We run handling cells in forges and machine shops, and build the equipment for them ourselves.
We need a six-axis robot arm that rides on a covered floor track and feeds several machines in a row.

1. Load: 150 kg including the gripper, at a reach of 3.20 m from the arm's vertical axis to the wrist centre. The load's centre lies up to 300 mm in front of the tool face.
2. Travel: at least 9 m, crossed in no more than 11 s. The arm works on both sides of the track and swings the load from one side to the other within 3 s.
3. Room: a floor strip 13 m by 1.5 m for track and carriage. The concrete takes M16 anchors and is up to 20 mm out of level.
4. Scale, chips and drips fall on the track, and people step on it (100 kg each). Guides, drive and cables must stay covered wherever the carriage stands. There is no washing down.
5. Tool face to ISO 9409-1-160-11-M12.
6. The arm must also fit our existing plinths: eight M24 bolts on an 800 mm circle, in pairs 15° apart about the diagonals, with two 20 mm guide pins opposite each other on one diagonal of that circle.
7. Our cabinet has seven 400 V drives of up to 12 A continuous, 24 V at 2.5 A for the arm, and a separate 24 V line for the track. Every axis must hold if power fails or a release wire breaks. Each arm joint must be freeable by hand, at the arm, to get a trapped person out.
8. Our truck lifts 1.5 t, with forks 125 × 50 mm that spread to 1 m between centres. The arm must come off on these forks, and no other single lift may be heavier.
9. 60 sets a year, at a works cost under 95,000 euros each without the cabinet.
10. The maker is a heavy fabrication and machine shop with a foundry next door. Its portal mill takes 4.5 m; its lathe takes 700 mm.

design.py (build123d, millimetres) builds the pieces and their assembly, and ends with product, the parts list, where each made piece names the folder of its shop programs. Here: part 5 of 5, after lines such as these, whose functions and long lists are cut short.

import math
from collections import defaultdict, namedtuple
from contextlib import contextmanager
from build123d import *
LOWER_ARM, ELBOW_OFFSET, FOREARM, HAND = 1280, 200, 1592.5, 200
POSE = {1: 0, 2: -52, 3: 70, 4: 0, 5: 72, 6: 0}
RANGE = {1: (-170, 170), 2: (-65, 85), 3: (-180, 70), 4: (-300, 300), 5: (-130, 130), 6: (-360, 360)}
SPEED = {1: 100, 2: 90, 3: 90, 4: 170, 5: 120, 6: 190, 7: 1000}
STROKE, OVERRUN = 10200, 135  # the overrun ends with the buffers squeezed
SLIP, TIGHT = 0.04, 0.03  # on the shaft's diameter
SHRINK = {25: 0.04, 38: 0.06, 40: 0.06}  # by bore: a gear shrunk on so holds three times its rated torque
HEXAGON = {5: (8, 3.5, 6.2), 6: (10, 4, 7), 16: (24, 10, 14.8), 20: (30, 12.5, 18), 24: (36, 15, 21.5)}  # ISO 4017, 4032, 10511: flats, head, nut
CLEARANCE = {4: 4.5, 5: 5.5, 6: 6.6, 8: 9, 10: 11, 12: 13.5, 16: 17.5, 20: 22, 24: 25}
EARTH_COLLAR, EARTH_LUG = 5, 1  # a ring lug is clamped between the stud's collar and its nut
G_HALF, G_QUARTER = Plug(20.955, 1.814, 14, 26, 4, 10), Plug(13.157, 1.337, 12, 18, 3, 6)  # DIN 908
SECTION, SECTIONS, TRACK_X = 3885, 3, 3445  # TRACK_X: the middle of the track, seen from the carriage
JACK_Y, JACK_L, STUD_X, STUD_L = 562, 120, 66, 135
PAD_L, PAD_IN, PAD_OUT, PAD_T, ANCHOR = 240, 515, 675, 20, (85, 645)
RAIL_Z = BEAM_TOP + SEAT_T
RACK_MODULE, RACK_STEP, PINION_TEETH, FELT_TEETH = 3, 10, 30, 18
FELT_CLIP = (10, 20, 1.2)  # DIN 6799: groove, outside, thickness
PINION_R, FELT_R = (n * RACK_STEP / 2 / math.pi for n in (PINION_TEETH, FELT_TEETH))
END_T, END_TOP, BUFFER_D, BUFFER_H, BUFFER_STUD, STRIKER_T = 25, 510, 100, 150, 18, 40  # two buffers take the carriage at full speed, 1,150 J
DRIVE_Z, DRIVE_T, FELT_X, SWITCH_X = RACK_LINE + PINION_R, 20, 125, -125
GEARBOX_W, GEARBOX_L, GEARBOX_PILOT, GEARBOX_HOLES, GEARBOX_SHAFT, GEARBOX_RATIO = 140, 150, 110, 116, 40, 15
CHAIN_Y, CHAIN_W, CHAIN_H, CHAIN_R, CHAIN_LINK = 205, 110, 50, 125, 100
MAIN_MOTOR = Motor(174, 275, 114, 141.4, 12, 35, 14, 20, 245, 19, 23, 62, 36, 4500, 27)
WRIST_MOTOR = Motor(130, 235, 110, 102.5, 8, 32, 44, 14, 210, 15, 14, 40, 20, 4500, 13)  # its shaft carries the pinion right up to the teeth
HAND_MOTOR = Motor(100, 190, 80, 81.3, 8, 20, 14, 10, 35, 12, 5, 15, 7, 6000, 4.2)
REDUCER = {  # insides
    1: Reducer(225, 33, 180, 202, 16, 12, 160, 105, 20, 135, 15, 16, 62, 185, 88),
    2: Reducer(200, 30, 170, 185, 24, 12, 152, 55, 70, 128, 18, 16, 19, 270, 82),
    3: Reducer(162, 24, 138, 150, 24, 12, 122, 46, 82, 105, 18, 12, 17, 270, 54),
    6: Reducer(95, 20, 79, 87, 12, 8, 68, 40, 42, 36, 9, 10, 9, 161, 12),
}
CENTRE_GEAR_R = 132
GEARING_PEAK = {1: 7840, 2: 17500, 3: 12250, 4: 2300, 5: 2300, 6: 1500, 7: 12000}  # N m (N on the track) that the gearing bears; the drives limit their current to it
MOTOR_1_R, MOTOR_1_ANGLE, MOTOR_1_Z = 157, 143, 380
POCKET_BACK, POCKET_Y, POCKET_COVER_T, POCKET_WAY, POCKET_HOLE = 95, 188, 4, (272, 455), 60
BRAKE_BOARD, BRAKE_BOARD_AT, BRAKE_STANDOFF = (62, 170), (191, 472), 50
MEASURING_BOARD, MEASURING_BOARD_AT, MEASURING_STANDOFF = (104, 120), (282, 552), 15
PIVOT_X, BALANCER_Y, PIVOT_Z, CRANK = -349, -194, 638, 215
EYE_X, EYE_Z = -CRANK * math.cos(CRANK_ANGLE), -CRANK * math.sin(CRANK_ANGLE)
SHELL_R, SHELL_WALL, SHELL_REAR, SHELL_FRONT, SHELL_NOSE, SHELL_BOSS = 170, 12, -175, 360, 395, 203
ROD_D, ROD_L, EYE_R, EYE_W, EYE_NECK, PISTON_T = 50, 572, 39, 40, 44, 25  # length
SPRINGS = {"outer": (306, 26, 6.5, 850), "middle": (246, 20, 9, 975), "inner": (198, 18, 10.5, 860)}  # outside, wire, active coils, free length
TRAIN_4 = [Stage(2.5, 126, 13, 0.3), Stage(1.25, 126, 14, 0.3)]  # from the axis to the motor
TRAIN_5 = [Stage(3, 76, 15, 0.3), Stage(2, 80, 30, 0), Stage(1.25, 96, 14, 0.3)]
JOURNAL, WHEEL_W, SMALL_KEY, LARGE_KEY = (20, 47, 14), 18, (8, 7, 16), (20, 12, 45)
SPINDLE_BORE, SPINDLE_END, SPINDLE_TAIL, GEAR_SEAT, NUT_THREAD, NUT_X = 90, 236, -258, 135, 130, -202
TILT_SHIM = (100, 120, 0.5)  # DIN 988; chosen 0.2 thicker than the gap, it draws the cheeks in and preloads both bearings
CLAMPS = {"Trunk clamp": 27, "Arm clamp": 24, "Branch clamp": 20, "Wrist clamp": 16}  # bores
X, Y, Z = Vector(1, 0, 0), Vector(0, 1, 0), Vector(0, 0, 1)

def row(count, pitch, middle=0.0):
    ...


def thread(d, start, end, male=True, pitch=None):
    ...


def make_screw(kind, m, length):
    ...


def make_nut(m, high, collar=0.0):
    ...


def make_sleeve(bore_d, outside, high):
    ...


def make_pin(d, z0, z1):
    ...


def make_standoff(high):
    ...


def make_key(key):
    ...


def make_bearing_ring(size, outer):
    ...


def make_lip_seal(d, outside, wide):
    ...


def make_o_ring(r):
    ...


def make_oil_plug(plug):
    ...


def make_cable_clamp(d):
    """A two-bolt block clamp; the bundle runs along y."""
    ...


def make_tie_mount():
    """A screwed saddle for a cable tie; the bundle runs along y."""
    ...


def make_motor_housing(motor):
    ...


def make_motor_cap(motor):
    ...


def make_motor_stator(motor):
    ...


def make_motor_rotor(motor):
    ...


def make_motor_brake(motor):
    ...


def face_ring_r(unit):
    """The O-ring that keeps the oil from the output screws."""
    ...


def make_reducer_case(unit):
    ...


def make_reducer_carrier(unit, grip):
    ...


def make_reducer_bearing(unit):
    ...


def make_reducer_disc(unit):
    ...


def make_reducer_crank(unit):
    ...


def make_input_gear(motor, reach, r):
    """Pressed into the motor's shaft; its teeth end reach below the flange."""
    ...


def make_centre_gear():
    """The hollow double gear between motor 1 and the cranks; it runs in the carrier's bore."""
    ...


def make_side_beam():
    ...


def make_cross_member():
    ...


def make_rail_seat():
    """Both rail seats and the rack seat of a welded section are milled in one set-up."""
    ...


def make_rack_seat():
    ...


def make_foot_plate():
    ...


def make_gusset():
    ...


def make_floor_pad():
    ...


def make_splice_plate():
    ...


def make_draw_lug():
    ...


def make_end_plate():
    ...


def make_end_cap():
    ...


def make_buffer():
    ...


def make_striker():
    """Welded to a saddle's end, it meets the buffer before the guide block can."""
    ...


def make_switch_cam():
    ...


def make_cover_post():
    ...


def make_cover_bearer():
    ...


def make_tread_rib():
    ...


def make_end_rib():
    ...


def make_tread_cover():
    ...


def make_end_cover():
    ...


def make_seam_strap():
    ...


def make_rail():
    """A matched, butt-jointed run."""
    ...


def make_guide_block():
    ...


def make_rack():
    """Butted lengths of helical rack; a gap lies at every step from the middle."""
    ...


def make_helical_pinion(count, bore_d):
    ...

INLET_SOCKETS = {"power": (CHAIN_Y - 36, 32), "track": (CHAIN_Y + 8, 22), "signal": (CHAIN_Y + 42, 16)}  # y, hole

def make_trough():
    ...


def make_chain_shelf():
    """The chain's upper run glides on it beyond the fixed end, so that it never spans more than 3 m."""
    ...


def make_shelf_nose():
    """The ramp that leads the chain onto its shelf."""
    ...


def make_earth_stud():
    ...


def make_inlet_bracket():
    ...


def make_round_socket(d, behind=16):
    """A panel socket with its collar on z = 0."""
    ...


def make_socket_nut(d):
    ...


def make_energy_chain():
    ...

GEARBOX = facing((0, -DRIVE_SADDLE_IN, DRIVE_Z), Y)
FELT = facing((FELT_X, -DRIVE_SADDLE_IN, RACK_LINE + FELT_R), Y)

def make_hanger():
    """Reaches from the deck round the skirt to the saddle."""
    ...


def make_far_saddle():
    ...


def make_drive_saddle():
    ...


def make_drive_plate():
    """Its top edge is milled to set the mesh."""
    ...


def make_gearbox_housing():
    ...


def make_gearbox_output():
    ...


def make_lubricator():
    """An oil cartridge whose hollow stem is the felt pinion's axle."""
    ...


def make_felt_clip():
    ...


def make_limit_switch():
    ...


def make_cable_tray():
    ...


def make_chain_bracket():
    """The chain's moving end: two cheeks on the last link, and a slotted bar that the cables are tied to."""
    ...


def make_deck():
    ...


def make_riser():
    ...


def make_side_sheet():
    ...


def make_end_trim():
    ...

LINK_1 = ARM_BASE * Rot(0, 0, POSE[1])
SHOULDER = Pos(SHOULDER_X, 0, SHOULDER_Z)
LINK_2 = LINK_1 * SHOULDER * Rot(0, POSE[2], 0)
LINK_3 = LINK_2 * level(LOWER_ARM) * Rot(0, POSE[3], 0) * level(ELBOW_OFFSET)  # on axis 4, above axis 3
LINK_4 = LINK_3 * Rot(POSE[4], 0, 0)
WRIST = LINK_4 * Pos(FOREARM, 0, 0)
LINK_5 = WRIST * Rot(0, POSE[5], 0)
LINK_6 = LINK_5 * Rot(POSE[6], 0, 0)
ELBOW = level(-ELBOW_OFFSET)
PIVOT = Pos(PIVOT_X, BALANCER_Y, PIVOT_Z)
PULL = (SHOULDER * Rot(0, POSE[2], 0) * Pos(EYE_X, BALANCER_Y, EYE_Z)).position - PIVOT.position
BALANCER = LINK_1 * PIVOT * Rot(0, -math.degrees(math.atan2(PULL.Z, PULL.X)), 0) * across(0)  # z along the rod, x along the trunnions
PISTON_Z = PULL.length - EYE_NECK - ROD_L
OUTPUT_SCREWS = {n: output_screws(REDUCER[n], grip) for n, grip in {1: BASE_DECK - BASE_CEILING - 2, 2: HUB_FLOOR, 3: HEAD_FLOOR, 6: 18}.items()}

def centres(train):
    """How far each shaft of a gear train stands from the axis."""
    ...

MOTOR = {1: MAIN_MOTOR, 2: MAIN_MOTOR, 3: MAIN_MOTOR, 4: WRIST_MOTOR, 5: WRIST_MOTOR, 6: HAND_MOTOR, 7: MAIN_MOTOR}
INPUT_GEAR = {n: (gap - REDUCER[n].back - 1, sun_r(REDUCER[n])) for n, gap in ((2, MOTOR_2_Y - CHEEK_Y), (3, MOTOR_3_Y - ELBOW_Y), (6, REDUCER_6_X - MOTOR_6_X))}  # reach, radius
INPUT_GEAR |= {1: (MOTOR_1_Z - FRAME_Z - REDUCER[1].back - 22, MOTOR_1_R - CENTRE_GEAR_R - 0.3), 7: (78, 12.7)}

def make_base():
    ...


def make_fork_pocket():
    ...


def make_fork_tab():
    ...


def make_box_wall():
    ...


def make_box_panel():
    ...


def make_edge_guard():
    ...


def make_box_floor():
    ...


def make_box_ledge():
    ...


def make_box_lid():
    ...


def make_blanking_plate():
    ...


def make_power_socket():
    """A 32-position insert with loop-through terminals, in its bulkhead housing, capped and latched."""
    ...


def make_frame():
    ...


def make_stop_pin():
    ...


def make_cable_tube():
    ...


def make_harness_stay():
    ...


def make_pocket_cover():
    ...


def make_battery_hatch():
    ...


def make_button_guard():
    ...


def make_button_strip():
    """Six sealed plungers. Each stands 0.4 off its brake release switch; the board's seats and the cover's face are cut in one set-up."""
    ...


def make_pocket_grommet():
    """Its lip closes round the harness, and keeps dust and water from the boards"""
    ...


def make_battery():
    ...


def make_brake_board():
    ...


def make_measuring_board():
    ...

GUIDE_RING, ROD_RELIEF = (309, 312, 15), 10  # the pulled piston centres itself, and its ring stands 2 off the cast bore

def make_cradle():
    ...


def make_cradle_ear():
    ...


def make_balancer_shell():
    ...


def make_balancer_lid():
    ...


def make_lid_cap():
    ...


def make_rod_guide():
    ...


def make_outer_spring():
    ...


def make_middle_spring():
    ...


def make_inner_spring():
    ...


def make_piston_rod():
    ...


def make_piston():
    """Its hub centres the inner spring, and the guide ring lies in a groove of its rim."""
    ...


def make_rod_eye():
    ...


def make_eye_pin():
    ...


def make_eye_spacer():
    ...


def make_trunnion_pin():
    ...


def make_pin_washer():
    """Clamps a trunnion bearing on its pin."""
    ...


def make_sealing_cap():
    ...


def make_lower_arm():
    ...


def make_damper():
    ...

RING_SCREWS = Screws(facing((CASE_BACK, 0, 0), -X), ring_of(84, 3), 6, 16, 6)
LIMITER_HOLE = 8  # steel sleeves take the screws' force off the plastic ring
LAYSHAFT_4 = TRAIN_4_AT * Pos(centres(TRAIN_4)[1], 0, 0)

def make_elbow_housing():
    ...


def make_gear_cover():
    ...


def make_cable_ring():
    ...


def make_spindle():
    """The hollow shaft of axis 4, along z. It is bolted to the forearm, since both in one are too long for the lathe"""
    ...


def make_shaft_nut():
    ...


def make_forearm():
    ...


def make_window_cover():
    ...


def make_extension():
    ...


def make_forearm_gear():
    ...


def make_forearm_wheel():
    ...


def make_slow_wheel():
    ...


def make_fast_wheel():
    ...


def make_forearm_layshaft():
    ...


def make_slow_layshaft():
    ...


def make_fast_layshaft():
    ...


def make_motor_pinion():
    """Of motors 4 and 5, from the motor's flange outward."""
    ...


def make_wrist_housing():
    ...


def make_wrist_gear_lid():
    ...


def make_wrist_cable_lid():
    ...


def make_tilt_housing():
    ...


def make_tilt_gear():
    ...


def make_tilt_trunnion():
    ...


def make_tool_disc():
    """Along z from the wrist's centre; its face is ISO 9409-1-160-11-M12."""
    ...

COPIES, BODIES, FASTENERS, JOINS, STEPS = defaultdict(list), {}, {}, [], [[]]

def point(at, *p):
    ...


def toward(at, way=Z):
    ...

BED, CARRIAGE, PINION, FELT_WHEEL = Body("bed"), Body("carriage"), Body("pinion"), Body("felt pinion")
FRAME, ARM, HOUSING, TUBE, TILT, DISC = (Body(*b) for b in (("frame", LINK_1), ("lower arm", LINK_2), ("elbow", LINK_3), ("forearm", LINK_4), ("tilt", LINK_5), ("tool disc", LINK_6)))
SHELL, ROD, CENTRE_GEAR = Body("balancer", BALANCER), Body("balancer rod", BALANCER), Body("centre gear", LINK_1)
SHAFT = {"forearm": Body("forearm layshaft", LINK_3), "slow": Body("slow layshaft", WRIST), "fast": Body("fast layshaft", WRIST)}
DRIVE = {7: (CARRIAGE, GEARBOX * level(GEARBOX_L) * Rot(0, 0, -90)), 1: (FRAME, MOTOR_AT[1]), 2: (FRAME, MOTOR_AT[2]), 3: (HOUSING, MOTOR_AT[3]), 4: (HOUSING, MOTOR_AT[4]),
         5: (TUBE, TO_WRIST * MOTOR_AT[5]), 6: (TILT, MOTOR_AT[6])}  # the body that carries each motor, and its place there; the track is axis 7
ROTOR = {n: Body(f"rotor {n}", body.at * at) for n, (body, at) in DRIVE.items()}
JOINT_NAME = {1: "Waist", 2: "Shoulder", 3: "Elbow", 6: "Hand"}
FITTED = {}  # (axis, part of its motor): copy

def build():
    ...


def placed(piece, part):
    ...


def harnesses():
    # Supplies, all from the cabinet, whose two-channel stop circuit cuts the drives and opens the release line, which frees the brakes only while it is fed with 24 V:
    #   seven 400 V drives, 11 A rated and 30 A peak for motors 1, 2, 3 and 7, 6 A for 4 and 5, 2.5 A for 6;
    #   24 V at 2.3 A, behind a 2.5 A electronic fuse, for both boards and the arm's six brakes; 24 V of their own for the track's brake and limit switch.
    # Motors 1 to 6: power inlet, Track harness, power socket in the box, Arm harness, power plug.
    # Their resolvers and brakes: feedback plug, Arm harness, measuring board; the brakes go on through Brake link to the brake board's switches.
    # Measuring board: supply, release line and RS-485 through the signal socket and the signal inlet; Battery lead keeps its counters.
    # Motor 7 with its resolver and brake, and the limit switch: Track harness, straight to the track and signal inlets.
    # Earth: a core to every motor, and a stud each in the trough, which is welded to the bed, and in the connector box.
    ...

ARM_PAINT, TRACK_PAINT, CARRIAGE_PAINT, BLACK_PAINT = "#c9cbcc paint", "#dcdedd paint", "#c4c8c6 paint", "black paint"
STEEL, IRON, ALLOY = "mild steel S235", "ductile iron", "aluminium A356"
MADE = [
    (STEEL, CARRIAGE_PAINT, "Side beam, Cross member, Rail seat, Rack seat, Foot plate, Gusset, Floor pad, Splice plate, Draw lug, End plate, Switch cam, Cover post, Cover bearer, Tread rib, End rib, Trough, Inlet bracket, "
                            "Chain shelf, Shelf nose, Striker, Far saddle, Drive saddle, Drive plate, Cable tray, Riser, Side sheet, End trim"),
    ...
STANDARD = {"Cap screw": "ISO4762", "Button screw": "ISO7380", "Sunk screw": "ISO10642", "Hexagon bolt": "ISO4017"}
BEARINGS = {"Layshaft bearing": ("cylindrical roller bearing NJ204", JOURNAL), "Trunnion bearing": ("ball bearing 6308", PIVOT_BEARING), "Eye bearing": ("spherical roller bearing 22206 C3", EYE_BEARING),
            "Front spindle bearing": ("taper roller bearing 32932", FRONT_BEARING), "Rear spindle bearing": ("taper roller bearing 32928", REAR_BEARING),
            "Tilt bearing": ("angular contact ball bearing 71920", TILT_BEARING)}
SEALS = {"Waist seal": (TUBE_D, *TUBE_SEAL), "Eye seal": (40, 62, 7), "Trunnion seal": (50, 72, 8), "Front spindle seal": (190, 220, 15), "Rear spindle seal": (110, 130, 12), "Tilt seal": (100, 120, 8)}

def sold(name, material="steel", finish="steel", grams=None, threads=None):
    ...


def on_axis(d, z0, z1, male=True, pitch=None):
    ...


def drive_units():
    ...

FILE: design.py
def pieces():
    out = {name: {"folder": name.lower().replace(" ", "_"), "material": material, "finish": finish} for material, finish, names in MADE for name in names.split(", ")}
    out |= {f"{hand} window cover": {"folder": "window_cover", "material": STEEL, "finish": finish} for hand, finish in (("Right", ARM_PAINT), ("Left", BLACK_PAINT))}
    out |= {f"{name.capitalize()} spring": {"folder": f"{name}_spring", "material": "spring steel", "finish": "blackened steel"} for name in SPRINGS}
    out["Floor pad"]["threads"] = [thread(20, (x, JACK_Y, PAD_T), (x, JACK_Y, 0), False) for x in (-STUD_X, STUD_X)]
    out["Piston rod"]["threads"] = on_axis(24, ROD_L - ROD_RELIEF, ROD_L - ROD_RELIEF - 46, False) + on_axis(24, 0, 46, False)
    out["Rod eye"]["threads"] = on_axis(24, -EYE_NECK - 38, -EYE_NECK - 6)
    for name, (kind, m, length) in FASTENERS.items():
        out[name] = {"bought": f"{STANDARD[kind]} M{m}x{length}", "finish": "blackened steel" if kind in ("Hexagon bolt", "Sunk screw") else "zinc steel"}
    for name, (kind, (d, outside, wide)) in BEARINGS.items():
        for ring in ("outer", "inner"):
            out[f"{name} {ring} ring"] = sold(f"{kind}, {d} x {outside} x {wide}")
    out |= {name: sold("rotary shaft seal {} x {} x {}, type A, nbr".format(*size), "rubber", "black rubber") for name, size in SEALS.items()}
    for name, size, plug, grams in (("Large oil plug", "G1/2", G_HALF, 46), ("Small oil plug", "G1/4", G_QUARTER, 16)):
        out[name] = sold(f"screw plug DIN908 {size}, steel, hexagon socket {plug.key}", "steel", "blackened steel", grams, on_axis(plug.d, 0, -plug.length, pitch=plug.pitch))
    for _, d in INLET_SOCKETS.values():
        out[f"Socket M{d}"] = sold(f"circular panel socket, M{d} x 1.5 fixing, IP67", "brass", "nickel", 3 * d, on_axis(d, 0, -16, pitch=1.5))
        out[f"Socket nut M{d}"] = sold(f"lock nut M{d} x 1.5", "brass", "nickel", threads=on_axis(d, 0, 4, False, 1.5))
    for high in (BRAKE_STANDOFF, MEASURING_STANDOFF):
        out[f"Standoff M4x{high}"] = sold(f"board pillar M4, {high} high, with a stud of 8", "brass", "brass", threads=on_axis(4, 0, -8) + on_axis(4, high, high - 10, False))
    for name, key in (("Small key", SMALL_KEY), ("Large key", LARGE_KEY)):
        out[name] = sold("parallel key DIN6885 A {} x {} x {}".format(*key))
    out |= {name: sold(f"cable block clamp DIN 3015, bore {d}, with rubber insert", "aluminium", "aluminium", 110) for name, d in CLAMPS.items()}
    return out | drive_units() | {
        "Brake board": {"folder": "brake_board", "material": "FR4", "finish": "green plastic"},
        "Measuring board": {"folder": "measuring_board", "material": "FR4", "finish": "green plastic"},
        "Foot stud": {"bought": f"ROD M20x{STUD_L}", "finish": "blackened steel"},
        "Foot nut": sold("collar nut DIN 6331 M20", finish="blackened steel", threads=on_axis(20, 0, 30, False)),
        "Draw nut": {"bought": "ISO4032 M16", "finish": "blackened steel"},
        "Lock nut M5": {"bought": "ISO7040 M5"}, "Lock nut M6": {"bought": "ISO7040 M6"},
        "Earth stud": sold("earthing weld stud M6 x 12 with collar", finish="nickel", threads=on_axis(6, EARTH_COLLAR, EARTH_COLLAR + 12)),
        "Edge guard": sold("grommet strip for 3 mm sheet, epdm, cut to length", "rubber", "black rubber"),
        "Limiter sleeve": sold(f"knurled compression limiter for an M6 screw, {RING_SCREWS.grip} long", finish="zinc steel"),
        "Pocket grommet": sold(f"split cable grommet for a {POCKET_HOLE} mm hole, epdm", "rubber", "black rubber"),
        "Ear dowel": {"bought": "ISO2338 20x45"},
        "Base washer": {"bought": "ISO7089 M24"}, "Guide pin": {"bought": "ISO2338 20x50"}, "Dowel 8x20": {"bought": "ISO2338 8x20"},
        "Buffer": sold(f"cellular polyurethane buffer {BUFFER_D} x {BUFFER_H}, M12 stud", "TPU", "black rubber", 700, on_axis(12, 0, -BUFFER_STUD)),
        "Damper": sold("polyurethane stop damper 50 x 50 x 38 with steel seat", "TPU", "#b9bcbd plastic", 120),
        **{name: sold(f"energy chain, {CHAIN_W - 20} x {CHAIN_H - 8} inside, bend radius {CHAIN_R}, with end brackets", "PA6-GF30", "black plastic", grams) for name, grams in (("Energy chain", 11000), ("Chain bracket", 130))},
        "Felt pinion": sold(f"felt lubricating pinion, module 3, {FELT_TEETH} teeth, helical", "felt", "felt", 30),
        "Felt pinion clip": {"bought": f"DIN6799 {FELT_CLIP[0]}"},
        "Tilt shim": sold("shim ring DIN 988, {} x {} x {}, its thickness chosen at assembly".format(*TILT_SHIM)),
        "Lubricator": sold("automatic lubricator, 125 cm3, on an M16 axle", "PA6", "yellow plastic", 420, on_axis(16, 0, -DRIVE_T)),
        "Limit switch": sold("inductive limit switch M12 x 1, 24 V, normally closed, 8 mm", "brass", "nickel", 30, on_axis(12, 0, -DRIVE_T, pitch=1)),
        "Power socket": sold("heavy-duty bulkhead socket, 32 poles and earth, 500 V 16 A, with loop-through terminals and cap", "aluminium", "#3a3c3e paint", 480),
        "Signal socket": sold("circular panel socket with two loop-through ports behind, M22 x 1.5 fixing, IP67", "brass", "nickel", 90, on_axis(22, 0, -16, pitch=1.5)),
        "Tie mount": sold("cable tie mount for an M5 screw", "PA6", "black plastic", 3),
        "Button strip": sold("self-adhesive sealed keypad strip, six plungers", "silicone", "black rubber", 16),
        "Battery": sold("lithium primary battery pack 3.6 V with fuse, leads and adhesive pad", "PVC", "blue plastic", 45),
        "Shaft nut": sold("self-locking shaft nut KM26, M130 x 2", threads=on_axis(NUT_THREAD, 0, 21, False, 2)),
        "Rod bush": sold("plain bush 50 x 55 x 60, bronze with PTFE", "bronze", "bronze"),
        "Guide ring": sold("piston guide strip, filled PTFE, cut from the roll for a ring of {} x {} x {}".format(*GUIDE_RING), "PTFE", "brown plastic") | {"flexible": True},
        "Sealing cap": sold("sealing cap 90 x 8, rubber on steel", "steel", ARM_PAINT)}


# ================================================================ joints, gearing and drives
def hinge(name, on, moves, at, way=Z, **more):
    return {"name": name, "type": "hinge", "on": on.name, "moves": moves.name, "at": point(at), "axis": toward(at, way), **more}


def rod_length(angle):
    return ((SHOULDER * Rot(0, angle, 0) * Pos(EYE_X, BALANCER_Y, EYE_Z)).position - PIVOT.position).length


def joints():
    links = [CARRIAGE, FRAME, ARM, HOUSING, TUBE, TILT, DISC]
    unfolded = {"after": {"axis 3": -130}}  # the elbow opens before the arm can lie forward
    axes = [(LINK_1, Z), (LINK_2, Y), (LINK_3 * ELBOW, Y), (LINK_4, X), (LINK_5, Y), (LINK_6, X)]
    return [
        {"name": "track", "type": "slide", "on": BED.name, "moves": CARRIAGE.name, "at": [0, 0, RAIL_Z], "axis": [1, 0, 0], "range": row(2, STROKE, TRACK_X)},
        *(hinge(f"axis {n}", links[n - 1], links[n], *axis, range=[end - POSE[n] for end in RANGE[n]], **(unfolded if n == 2 else {})) for n, axis in enumerate(axes, 1)),
        hinge("pinion", CARRIAGE, PINION, GEARBOX), hinge("felt pinion", CARRIAGE, FELT_WHEEL, FELT), hinge("centre gear", FRAME, CENTRE_GEAR, LINK_1),
        *(hinge(f"rotor {n}", body, ROTOR[n], body.at * at) for n, (body, at) in DRIVE.items()),
        hinge("forearm layshaft", HOUSING, SHAFT["forearm"], LINK_3 * LAYSHAFT_4, -Z),
        *(hinge(f"{name} layshaft", TUBE, SHAFT[name], WRIST * Pos(-x, 0, 0), Y) for name, x in zip(("slow", "fast"), centres(TRAIN_5)[1:])),
        hinge("balancer swing", FRAME, SHELL, LINK_1 * PIVOT, Y, range=[-40, 5]),
        {"name": "balancer stroke", "type": "slide", "on": SHELL.name, "moves": ROD.name, "at": point(BALANCER), "axis": toward(BALANCER),
         "range": [math.floor(rod_length(0) - PULL.length), math.ceil(rod_length(RANGE[2][1]) - PULL.length)]}]


def couples():
    def couple(follows, drive, ratio, follower, driver, **more):
        return {"follows": follows, "drive": drive, "ratio": ratio, "between": [follower, driver], **more}

    def spur(follows, drive, stage, follower, driver):
        return couple(follows, drive, -stage.wheel / stage.pinion, follower, driver)
    first = CENTRE_GEAR_R / (MOTOR_1_R - CENTRE_GEAR_R)
    return [
        couple("pinion", "track", math.degrees(1 / PINION_R), "Rack pinion-1", "Rack-1", unit=True),
        couple("felt pinion", "track", math.degrees(1 / FELT_R), "Felt pinion-1", "Rack-1"),
        couple("rotor 7", "pinion", GEARBOX_RATIO, FITTED[7, "pinion"], "Track gearbox output-1", unit=True),
        couple("centre gear", "axis 1", -REDUCER[1].ratio / first, "Waist reducer centre gear-1", "Waist reducer crank-1", unit=True),
        couple("rotor 1", "centre gear", -first, FITTED[1, "pinion"], "Waist reducer centre gear-1", unit=True),
        *(couple(f"rotor {n}", f"axis {n}", REDUCER[n].ratio * way, FITTED[n, "pinion"], f"{JOINT_NAME[n]} reducer crank-1", unit=True) for n, way in ((2, 1), (3, -1), (6, -1))),
        spur("forearm layshaft", "axis 4", TRAIN_4[0], "Forearm layshaft-1", "Forearm gear-1"),
        spur("rotor 4", "forearm layshaft", TRAIN_4[1], FITTED[4, "pinion"], "Forearm wheel-1"),
        spur("slow layshaft", "axis 5", TRAIN_5[0], "Slow layshaft-1", "Tilt gear-1"),
        spur("fast layshaft", "slow layshaft", TRAIN_5[1], "Fast layshaft-1", "Slow wheel-1"),
        spur("rotor 5", "fast layshaft", TRAIN_5[2], FITTED[5, "pinion"], "Fast wheel-1")]


def drives():
    """Each motor's torque through its gearing, less the losses."""
    gain = {n: 0.8 * unit.ratio for n, unit in REDUCER.items()} | {n: math.prod(0.975 * s.wheel / s.pinion for s in train) for n, train in ((4, TRAIN_4), (5, TRAIN_5))}
    gain[7] = 0.9 * GEARBOX_RATIO / PINION_R * 1000
    return [{"joint": f"axis {n}" if n < 7 else "track", "by": [FITTED[n, "stator"], FITTED[n, "rotor"]], "rated": round(MOTOR[n].torque * gain[n], -1),
             "peak": round(min(MOTOR[n].peak * gain[n], GEARING_PEAK[n]), -1), "speed": SPEED[n], "brake": True} for n in sorted(gain)]


if __name__ == "__main__":
    build()
    assembly = Compound(children=[
        *placed("Floor pad", make_floor_pad()),  # Floor pad
        *placed("Foot stud", make_pin(20, -STUD_L, 0)),  # Foot stud
        *placed("Side beam", make_side_beam()),  # Side beam
        *placed("Cross member", make_cross_member()),  # Cross member
        *placed("Rail seat", make_rail_seat()),  # Rail seat
        *placed("Rack seat", make_rack_seat()),  # Rack seat
        *placed("Foot plate", make_foot_plate()),  # Foot plate
        *placed("Gusset", make_gusset()),  # Gusset
        *placed("Draw lug", make_draw_lug()),  # Draw lug
        *placed("End plate", make_end_plate()),  # End plate
        *placed("Switch cam", make_switch_cam()),  # Switch cam
        *placed("Cover post", make_cover_post()),  # Cover post
        *placed("Cover bearer", make_cover_bearer()),  # Cover bearer
        *placed("Hexagon bolt M20x120", make_screw("Hexagon bolt", 20, 120)),  # Hexagon bolt M20x120
        *placed("Foot nut", make_nut(20, 30, 37)),  # Foot nut
        *placed("Hexagon bolt M16x100", make_screw("Hexagon bolt", 16, 100)),  # Hexagon bolt M16x100
        *placed("Draw nut", make_nut(16, HEXAGON[16][2])),  # Draw nut
        *placed("Splice plate", make_splice_plate()),  # Splice plate
        *placed("Sunk screw M12x30", make_screw("Sunk screw", 12, 30)),  # Sunk screw M12x30
        *placed("Trough", make_trough()),  # Trough
        *placed("Inlet bracket", make_inlet_bracket()),  # Inlet bracket
        *placed("Button screw M5x16", make_screw("Button screw", 5, 16)),  # Button screw M5x16
        *placed("Socket M32", make_round_socket(32)),  # Socket M32
        *placed("Socket nut M32", make_socket_nut(32)),  # Socket nut M32
        *placed("Socket M22", make_round_socket(22)),  # Socket M22
        *placed("Socket nut M22", make_socket_nut(22)),  # Socket nut M22
        *placed("Socket M16", make_round_socket(16)),  # Socket M16
        *placed("Socket nut M16", make_socket_nut(16)),  # Socket nut M16
        *placed("Energy chain", make_energy_chain()),  # Energy chain
        *placed("Tie mount", make_tie_mount()),  # Tie mount
        *placed("Lock nut M5", make_nut(5, HEXAGON[5][2])),  # Lock nut M5
        *placed("Earth stud", make_earth_stud()),  # Earth stud
        *placed("Lock nut M6", make_nut(6, HEXAGON[6][2])),  # Lock nut M6
        *placed("Chain shelf", make_chain_shelf()),  # Chain shelf
        *placed("Shelf nose", make_shelf_nose()),  # Shelf nose
        *placed("Rack", make_rack()),  # Rack
        *placed("Cap screw M8x30", make_screw("Cap screw", 8, 30)),  # Cap screw M8x30
        *placed("Guide block", make_guide_block()),  # Guide block
        *placed("Rail", make_rail()),  # Rail
        *placed("Cap screw M12x35", make_screw("Cap screw", 12, 35)),  # Cap screw M12x35
        *placed("Buffer", make_buffer()),  # Buffer
        *placed("Drive plate", make_drive_plate()),  # Drive plate
        *placed("Track gearbox housing", make_gearbox_housing()),  # Track gearbox housing
        *placed("Track gearbox output", make_gearbox_output()),  # Track gearbox output
        *placed("Cap screw M10x30", make_screw("Cap screw", 10, 30)),  # Cap screw M10x30
        *placed("Rack pinion", make_helical_pinion(PINION_TEETH, GEARBOX_SHAFT - SHRINK[GEARBOX_SHAFT])),  # Rack pinion
        *placed("Main motor O-ring", make_o_ring(MAIN_MOTOR.pilot / 2 + 4)),  # Main motor O-ring
        *placed("Main motor housing", make_motor_housing(MAIN_MOTOR)),  # Main motor housing
        *placed("Main motor cap", make_motor_cap(MAIN_MOTOR)),  # Main motor cap
        *placed("Main motor stator", make_motor_stator(MAIN_MOTOR)),  # Main motor stator
        *placed("Main motor brake", make_motor_brake(MAIN_MOTOR)),  # Main motor brake
        *placed("Main motor resolver", make_sleeve(MAIN_MOTOR.shaft + 1, 2 * MAIN_MOTOR.shaft, 20)),  # Main motor resolver
        *placed("Main motor rotor", make_motor_rotor(MAIN_MOTOR)),  # Main motor rotor
        *placed("Main motor bearing", make_sleeve(MAIN_MOTOR.shaft, 2 * MAIN_MOTOR.shaft, 14)),  # Main motor bearing
        *placed("Track gearbox sun", make_input_gear(MOTOR[7], *INPUT_GEAR[7])),  # Track gearbox sun
        *placed("Lubricator", make_lubricator()),  # Lubricator
        *placed("Felt pinion", make_helical_pinion(FELT_TEETH, 12)),  # Felt pinion
        *placed("Felt pinion clip", make_felt_clip()),  # Felt pinion clip
        *placed("Drive saddle", make_drive_saddle()),  # Drive saddle
        *placed("Striker", make_striker()),  # Striker
        *placed("Cap screw M12x55", make_screw("Cap screw", 12, 55)),  # Cap screw M12x55
        *placed("Limit switch", make_limit_switch()),  # Limit switch
        *placed("Far saddle", make_far_saddle()),  # Far saddle
        *placed("Cap screw M12x45", make_screw("Cap screw", 12, 45)),  # Cap screw M12x45
        *placed("Hanger", make_hanger()),  # Hanger
        *placed("Cap screw M16x55", make_screw("Cap screw", 16, 55)),  # Cap screw M16x55
        *placed("Cable tray", make_cable_tray()),  # Cable tray
        *placed("Cap screw M8x16", make_screw("Cap screw", 8, 16)),  # Cap screw M8x16
        *placed("Chain bracket", make_chain_bracket()),  # Chain bracket
        *placed("Button screw M5x12", make_screw("Button screw", 5, 12)),  # Button screw M5x12

        *placed("Button screw M5x10", make_screw("Button screw", 5, 10)),  # Button screw M5x10
        *placed("Tread rib", make_tread_rib()),  # Tread rib
        *placed("End rib", make_end_rib()),  # End rib
        *placed("Tread cover", make_tread_cover()),  # Tread cover
        *placed("End cover", make_end_cover()),  # End cover
        *placed("Button screw M6x12", make_screw("Button screw", 6, 12)),  # Button screw M6x12
        *placed("Seam strap", make_seam_strap()),  # Seam strap
        *placed("End cap", make_end_cap()),  # End cap
        *placed("Deck", make_deck()),  # Deck
        *placed("Cap screw M12x30", make_screw("Cap screw", 12, 30)),  # Cap screw M12x30
        *placed("Riser", make_riser()),  # Riser
        *placed("Cap screw M16x30", make_screw("Cap screw", 16, 30)),  # Cap screw M16x30
        *placed("Guide pin", make_pin(20, 0, 50)),  # Guide pin
        *placed("Frame", make_frame()),  # Frame
        *placed("Waist reducer O-ring", make_o_ring(REDUCER[1].body + 2.5)),  # Waist reducer O-ring
        *placed("Waist reducer case", make_reducer_case(REDUCER[1])),  # Waist reducer case
        *placed("Waist reducer carrier", make_reducer_carrier(REDUCER[1], OUTPUT_SCREWS[1].grip)),  # Waist reducer carrier
        *placed("Waist reducer bearing", make_reducer_bearing(REDUCER[1])),  # Waist reducer bearing
        *placed("Waist reducer disc", make_reducer_disc(REDUCER[1])),  # Waist reducer disc
        *placed("Waist reducer crank", make_reducer_crank(REDUCER[1])),  # Waist reducer crank
        *placed("Waist reducer centre gear", make_centre_gear()),  # Waist reducer centre gear
        *placed("Cap screw M12x50", make_screw("Cap screw", 12, 50)),  # Cap screw M12x50
        *placed("Waist reducer output O-ring", make_o_ring(face_ring_r(REDUCER[1]))),  # Waist reducer output O-ring
        *placed("Stop pin", make_stop_pin()),  # Stop pin
        *placed("Cap screw M16x120", make_screw("Cap screw", 16, 120)),  # Cap screw M16x120
        *placed("Base", make_base()),  # Base
        *placed("Waist seal", make_lip_seal(*SEALS["Waist seal"])),  # Waist seal
        *placed("Cap screw M16x50", make_screw("Cap screw", 16, 50)),  # Cap screw M16x50
        *placed("Trunk clamp", make_cable_clamp(CLAMPS["Trunk clamp"])),  # Trunk clamp
        *placed("Cap screw M6x50", make_screw("Cap screw", 6, 50)),  # Cap screw M6x50
        *placed("Cable tube", make_cable_tube()),  # Cable tube
        *placed("Base washer", make_sleeve(25, 44, 4)),  # Base washer
        *placed("Hexagon bolt M24x100", make_screw("Hexagon bolt", 24, 100)),  # Hexagon bolt M24x100
        *placed("Fork tab", make_fork_tab()),  # Fork tab
        *placed("Fork pocket", make_fork_pocket()),  # Fork pocket
        *placed("Box wall", make_box_wall()),  # Box wall
        *placed("Box floor", make_box_floor()),  # Box floor
        *placed("Box panel", make_box_panel()),  # Box panel
        *placed("Box ledge", make_box_ledge()),  # Box ledge
        *placed("Blanking plate", make_blanking_plate()),  # Blanking plate
        *placed("Power socket", make_power_socket()),  # Power socket
        *placed("Button screw M4x8", make_screw("Button screw", 4, 8)),  # Button screw M4x8
        *placed("Signal socket", make_round_socket(22, 42)),  # Signal socket
        *placed("Edge guard", make_edge_guard()),  # Edge guard
        *placed("Waist reducer input gear", make_input_gear(MOTOR[1], *INPUT_GEAR[1])),  # Waist reducer input gear
        *placed("Large oil plug", make_oil_plug(G_HALF)),  # Large oil plug
        *placed("Branch clamp", make_cable_clamp(CLAMPS["Branch clamp"])),  # Branch clamp
        *placed("Harness stay", make_harness_stay()),  # Harness stay
        *placed("Arm clamp", make_cable_clamp(CLAMPS["Arm clamp"])),  # Arm clamp
        *placed("Standoff M4x50", make_standoff(BRAKE_STANDOFF)),  # Standoff M4x50
        *placed("Brake board", make_brake_board()),  # Brake board
        *placed("Standoff M4x15", make_standoff(MEASURING_STANDOFF)),  # Standoff M4x15
        *placed("Measuring board", make_measuring_board()),  # Measuring board
        *placed("Shoulder reducer O-ring", make_o_ring(REDUCER[2].body + 2.5)),  # Shoulder reducer O-ring
        *placed("Shoulder reducer case", make_reducer_case(REDUCER[2])),  # Shoulder reducer case
        *placed("Shoulder reducer carrier", make_reducer_carrier(REDUCER[2], OUTPUT_SCREWS[2].grip)),  # Shoulder reducer carrier
        *placed("Shoulder reducer bearing", make_reducer_bearing(REDUCER[2])),  # Shoulder reducer bearing
        *placed("Shoulder reducer disc", make_reducer_disc(REDUCER[2])),  # Shoulder reducer disc
        *placed("Shoulder reducer crank", make_reducer_crank(REDUCER[2])),  # Shoulder reducer crank
        *placed("Shoulder reducer output O-ring", make_o_ring(face_ring_r(REDUCER[2]))),  # Shoulder reducer output O-ring
        *placed("Lower arm", make_lower_arm()),  # Lower arm
        *placed("Damper", make_damper()),  # Damper
        *placed("Cap screw M8x20", make_screw("Cap screw", 8, 20)),  # Cap screw M8x20
        *placed("Cap screw M16x45", make_screw("Cap screw", 16, 45)),  # Cap screw M16x45
        *placed("Shoulder reducer input gear", make_input_gear(MOTOR[2], *INPUT_GEAR[2])),  # Shoulder reducer input gear
        *placed("Cradle", make_cradle()),  # Cradle
        *placed("Balancer shell", make_balancer_shell()),  # Balancer shell
        *placed("Rod guide", make_rod_guide()),  # Rod guide
        *placed("Rod bush", make_sleeve(ROD_D + 2 * SLIP, 55, 60)),  # Rod bush
        *placed("Outer spring", make_outer_spring()),  # Outer spring
        *placed("Middle spring", make_middle_spring()),  # Middle spring
        *placed("Inner spring", make_inner_spring()),  # Inner spring
        *placed("Piston", make_piston()),  # Piston
        *placed("Guide ring", make_sleeve(*GUIDE_RING)),  # Guide ring
        *placed("Piston rod", make_piston_rod()),  # Piston rod
        *placed("Hexagon bolt M24x65", make_screw("Hexagon bolt", 24, 65)),  # Hexagon bolt M24x65
        *placed("Rod eye", make_rod_eye()),  # Rod eye
        *placed("Eye bearing outer ring", make_bearing_ring(BEARINGS["Eye bearing"][1], outer=True)),  # Eye bearing outer ring
        *placed("Eye bearing inner ring", make_bearing_ring(BEARINGS["Eye bearing"][1], outer=False)),  # Eye bearing inner ring
        *placed("Eye seal", make_lip_seal(*SEALS["Eye seal"])),  # Eye seal
        *placed("Eye spacer", make_eye_spacer()),  # Eye spacer
        *placed("Balancer lid", make_balancer_lid()),  # Balancer lid
        *placed("Cap screw M12x40", make_screw("Cap screw", 12, 40)),  # Cap screw M12x40
        *placed("Lid cap", make_lid_cap()),  # Lid cap
        *placed("Ear dowel", make_pin(20, 0, 45)),  # Ear dowel
        *placed("Cradle ear", make_cradle_ear()),  # Cradle ear
        *placed("Trunnion pin", make_trunnion_pin()),  # Trunnion pin
        *placed("Trunnion seal", make_lip_seal(*SEALS["Trunnion seal"])),  # Trunnion seal
        *placed("Trunnion bearing outer ring", make_bearing_ring(BEARINGS["Trunnion bearing"][1], outer=True)),  # Trunnion bearing outer ring
        *placed("Trunnion bearing inner ring", make_bearing_ring(BEARINGS["Trunnion bearing"][1], outer=False)),  # Trunnion bearing inner ring
        *placed("Pin washer", make_pin_washer()),  # Pin washer
        *placed("Sealing cap", make_sealing_cap()),  # Sealing cap
        *placed("Eye pin", make_eye_pin()),  # Eye pin
        *placed("Elbow housing", make_elbow_housing()),  # Elbow housing
        *placed("Elbow reducer O-ring", make_o_ring(REDUCER[3].body + 2.5)),  # Elbow reducer O-ring
        *placed("Elbow reducer case", make_reducer_case(REDUCER[3])),  # Elbow reducer case
        *placed("Elbow reducer carrier", make_reducer_carrier(REDUCER[3], OUTPUT_SCREWS[3].grip)),  # Elbow reducer carrier
        *placed("Elbow reducer bearing", make_reducer_bearing(REDUCER[3])),  # Elbow reducer bearing
        *placed("Elbow reducer disc", make_reducer_disc(REDUCER[3])),  # Elbow reducer disc
        *placed("Elbow reducer crank", make_reducer_crank(REDUCER[3])),  # Elbow reducer crank
        *placed("Elbow reducer output O-ring", make_o_ring(face_ring_r(REDUCER[3]))),  # Elbow reducer output O-ring
        *placed("Front spindle bearing outer ring", make_bearing_ring(BEARINGS["Front spindle bearing"][1], outer=True)),  # Front spindle bearing outer ring
        *placed("Front spindle bearing inner ring", make_bearing_ring(BEARINGS["Front spindle bearing"][1], outer=False)),  # Front spindle bearing inner ring
        *placed("Front spindle seal", make_lip_seal(*SEALS["Front spindle seal"])),  # Front spindle seal
        *placed("Spindle", make_spindle()),  # Spindle
        *placed("Rear spindle bearing outer ring", make_bearing_ring(BEARINGS["Rear spindle bearing"][1], outer=True)),  # Rear spindle bearing outer ring
        *placed("Rear spindle bearing inner ring", make_bearing_ring(BEARINGS["Rear spindle bearing"][1], outer=False)),  # Rear spindle bearing inner ring
        *placed("Layshaft bearing outer ring", make_bearing_ring(BEARINGS["Layshaft bearing"][1], outer=True)),  # Layshaft bearing outer ring
        *placed("Layshaft bearing inner ring", make_bearing_ring(BEARINGS["Layshaft bearing"][1], outer=False)),  # Layshaft bearing inner ring
        *placed("Forearm layshaft", make_forearm_layshaft()),  # Forearm layshaft
        *placed("Small key", make_key(SMALL_KEY)),  # Small key
        *placed("Forearm wheel", make_forearm_wheel()),  # Forearm wheel
        *placed("Large key", make_key(LARGE_KEY)),  # Large key
        *placed("Forearm gear", make_forearm_gear()),  # Forearm gear
        *placed("Shaft nut", make_shaft_nut()),  # Shaft nut
        *placed("Dowel 8x20", make_pin(8, 0, 20)),  # Dowel 8x20
        *placed("Gear cover", make_gear_cover()),  # Gear cover
        *placed("Rear spindle seal", make_lip_seal(*SEALS["Rear spindle seal"])),  # Rear spindle seal
        *placed("Cap screw M8x40", make_screw("Cap screw", 8, 40)),  # Cap screw M8x40
        *placed("Cable ring", make_cable_ring()),  # Cable ring
        *placed("Limiter sleeve", make_sleeve(CLEARANCE[6], LIMITER_HOLE + 0.1, RING_SCREWS.grip)),  # Limiter sleeve
        *placed("Cap screw M6x16", make_screw("Cap screw", 6, 16)),  # Cap screw M6x16
        *placed("Elbow reducer input gear", make_input_gear(MOTOR[3], *INPUT_GEAR[3])),  # Elbow reducer input gear
        *placed("Wrist motor O-ring", make_o_ring(WRIST_MOTOR.pilot / 2 + 4)),  # Wrist motor O-ring
        *placed("Wrist motor housing", make_motor_housing(WRIST_MOTOR)),  # Wrist motor housing
        *placed("Wrist motor cap", make_motor_cap(WRIST_MOTOR)),  # Wrist motor cap
        *placed("Wrist motor stator", make_motor_stator(WRIST_MOTOR)),  # Wrist motor stator
        *placed("Wrist motor brake", make_motor_brake(WRIST_MOTOR)),  # Wrist motor brake
        *placed("Wrist motor resolver", make_sleeve(WRIST_MOTOR.shaft + 1, 2 * WRIST_MOTOR.shaft, 20)),  # Wrist motor resolver
        *placed("Wrist motor rotor", make_motor_rotor(WRIST_MOTOR)),  # Wrist motor rotor
        *placed("Wrist motor bearing", make_sleeve(WRIST_MOTOR.shaft, 2 * WRIST_MOTOR.shaft, 14)),  # Wrist motor bearing
        *placed("Motor pinion", make_motor_pinion()),  # Motor pinion
        *placed("Wrist clamp", make_cable_clamp(CLAMPS["Wrist clamp"])),  # Wrist clamp
        *placed("Forearm", make_forearm()),  # Forearm
        *placed("Extension", make_extension()),  # Extension
        *placed("Wrist housing", make_wrist_housing()),  # Wrist housing
        *placed("Tilt housing", make_tilt_housing()),  # Tilt housing
        *placed("Hand reducer case", make_reducer_case(REDUCER[6])),  # Hand reducer case
        *placed("Hand reducer carrier", make_reducer_carrier(REDUCER[6], OUTPUT_SCREWS[6].grip)),  # Hand reducer carrier
        *placed("Hand reducer bearing", make_reducer_bearing(REDUCER[6])),  # Hand reducer bearing
        *placed("Hand reducer disc", make_reducer_disc(REDUCER[6])),  # Hand reducer disc
        *placed("Hand reducer crank", make_reducer_crank(REDUCER[6])),  # Hand reducer crank
        *placed("Cap screw M8x35", make_screw("Cap screw", 8, 35)),  # Cap screw M8x35
        *placed("Hand reducer output O-ring", make_o_ring(face_ring_r(REDUCER[6]))),  # Hand reducer output O-ring
        *placed("Tool disc", make_tool_disc()),  # Tool disc
        *placed("Hand motor O-ring", make_o_ring(HAND_MOTOR.pilot / 2 + 4)),  # Hand motor O-ring
        *placed("Hand motor housing", make_motor_housing(HAND_MOTOR)),  # Hand motor housing
        *placed("Hand motor cap", make_motor_cap(HAND_MOTOR)),  # Hand motor cap
        *placed("Hand motor stator", make_motor_stator(HAND_MOTOR)),  # Hand motor stator
        *placed("Hand motor brake", make_motor_brake(HAND_MOTOR)),  # Hand motor brake
        *placed("Hand motor resolver", make_sleeve(HAND_MOTOR.shaft + 1, 2 * HAND_MOTOR.shaft, 20)),  # Hand motor resolver
        *placed("Hand motor rotor", make_motor_rotor(HAND_MOTOR)),  # Hand motor rotor
        *placed("Hand motor bearing", make_sleeve(HAND_MOTOR.shaft, 2 * HAND_MOTOR.shaft, 14)),  # Hand motor bearing
        *placed("Hand reducer input gear", make_input_gear(MOTOR[6], *INPUT_GEAR[6])),  # Hand reducer input gear
        *placed("Tilt seal", make_lip_seal(*SEALS["Tilt seal"])),  # Tilt seal
        *placed("Tilt bearing outer ring", make_bearing_ring(BEARINGS["Tilt bearing"][1], outer=True)),  # Tilt bearing outer ring
        *placed("Tilt bearing inner ring", make_bearing_ring(BEARINGS["Tilt bearing"][1], outer=False)),  # Tilt bearing inner ring
        *placed("Fast layshaft", make_fast_layshaft()),  # Fast layshaft
        *placed("Fast wheel", make_fast_wheel()),  # Fast wheel
        *placed("Tilt shim", make_sleeve(*TILT_SHIM)),  # Tilt shim
        *placed("Tilt trunnion", make_tilt_trunnion()),  # Tilt trunnion
        *placed("Cap screw M12x65", make_screw("Cap screw", 12, 65)),  # Cap screw M12x65
        *placed("Tilt gear", make_tilt_gear()),  # Tilt gear
        *placed("Slow layshaft", make_slow_layshaft()),  # Slow layshaft
        *placed("Slow wheel", make_slow_wheel()),  # Slow wheel
        *placed("Wrist gear lid", make_wrist_gear_lid()),  # Wrist gear lid
        *placed("Small oil plug", make_oil_plug(G_QUARTER)),  # Small oil plug
        *placed("Wrist cable lid", make_wrist_cable_lid()),  # Wrist cable lid
        *placed("Cap screw M6x25", make_screw("Cap screw", 6, 25)),  # Cap screw M6x25
        *placed("Right window cover", make_window_cover()),  # Right window cover
        *placed("Left window cover", make_window_cover()),  # Left window cover
        *placed("Pocket grommet", make_pocket_grommet()),  # Pocket grommet
        *placed("Pocket cover", make_pocket_cover()),  # Pocket cover
        *placed("Button strip", make_button_strip()),  # Button strip
        *placed("Button guard", make_button_guard()),  # Button guard
        *placed("Battery hatch", make_battery_hatch()),  # Battery hatch
        *placed("Battery", make_battery()),  # Battery
        *placed("Box lid", make_box_lid()),  # Box lid
        *placed("Side sheet", make_side_sheet()),  # Side sheet
        *placed("End trim", make_end_trim()),  # End trim
    ])

    product = {
        "name": "Six-axis arm, 150 kg at 3.20 m, on a covered floor track",
        "yearly": 60,
        "pieces": pieces(),
        "bodies": BODIES,
        "joins": JOINS,
        "joints": joints(),
        "loops": [{"between": [ROD.name, ARM.name], "at": point(LINK_2, EYE_X, BALANCER_Y, EYE_Z), "axis": toward(LINK_2, Y)}],
        "couples": couples(),
        "springs": [{"copy": f"{name.capitalize()} spring-1", "from": [ROD.name, point(BALANCER, 0, 0, PISTON_Z)], "to": [SHELL.name, point(BALANCER, 0, 0, SHELL_FRONT)]} for name in SPRINGS],
        "drives": drives(),
        "tools": [{"on": "Tool disc-1", "at": point(LINK_6, HAND, 0, 0), "payload_kg": 150}],
        "harnesses": harnesses(),
        "order": STEPS[0],
        "show": [
            {"move": {"axis 2": 64, "axis 3": -55, "axis 5": -9, "track": -600}, "seconds": 1.2},
            {"move": {"axis 1": 30, "axis 2": 104, "axis 3": -60, "axis 5": -44, "axis 6": -150}, "seconds": 1},
            {"move": {"axis 1": 0, "axis 2": 54, "axis 3": -75, "axis 4": 90, "axis 5": -20, "track": 300}, "seconds": 1.2},
            {"move": {"axis 1": -160, "axis 4": 0, "axis 6": 220, "track": 2600}, "seconds": 2.6},
            {"move": {"axis 2": 99, "axis 3": -55, "axis 5": -44}, "seconds": 1}],
        "spec": {"grams": 5460000, "volts": 400, "mates": [["Tool disc-1", "PCD 160"]]},  # the arm's 1,280 kg, and estimates of 3,580 for the track and 600 for the carriage
        "stands": False,
        "mounted": [name for name in BODIES[BED.name] if name.startswith("Floor pad")],
    }
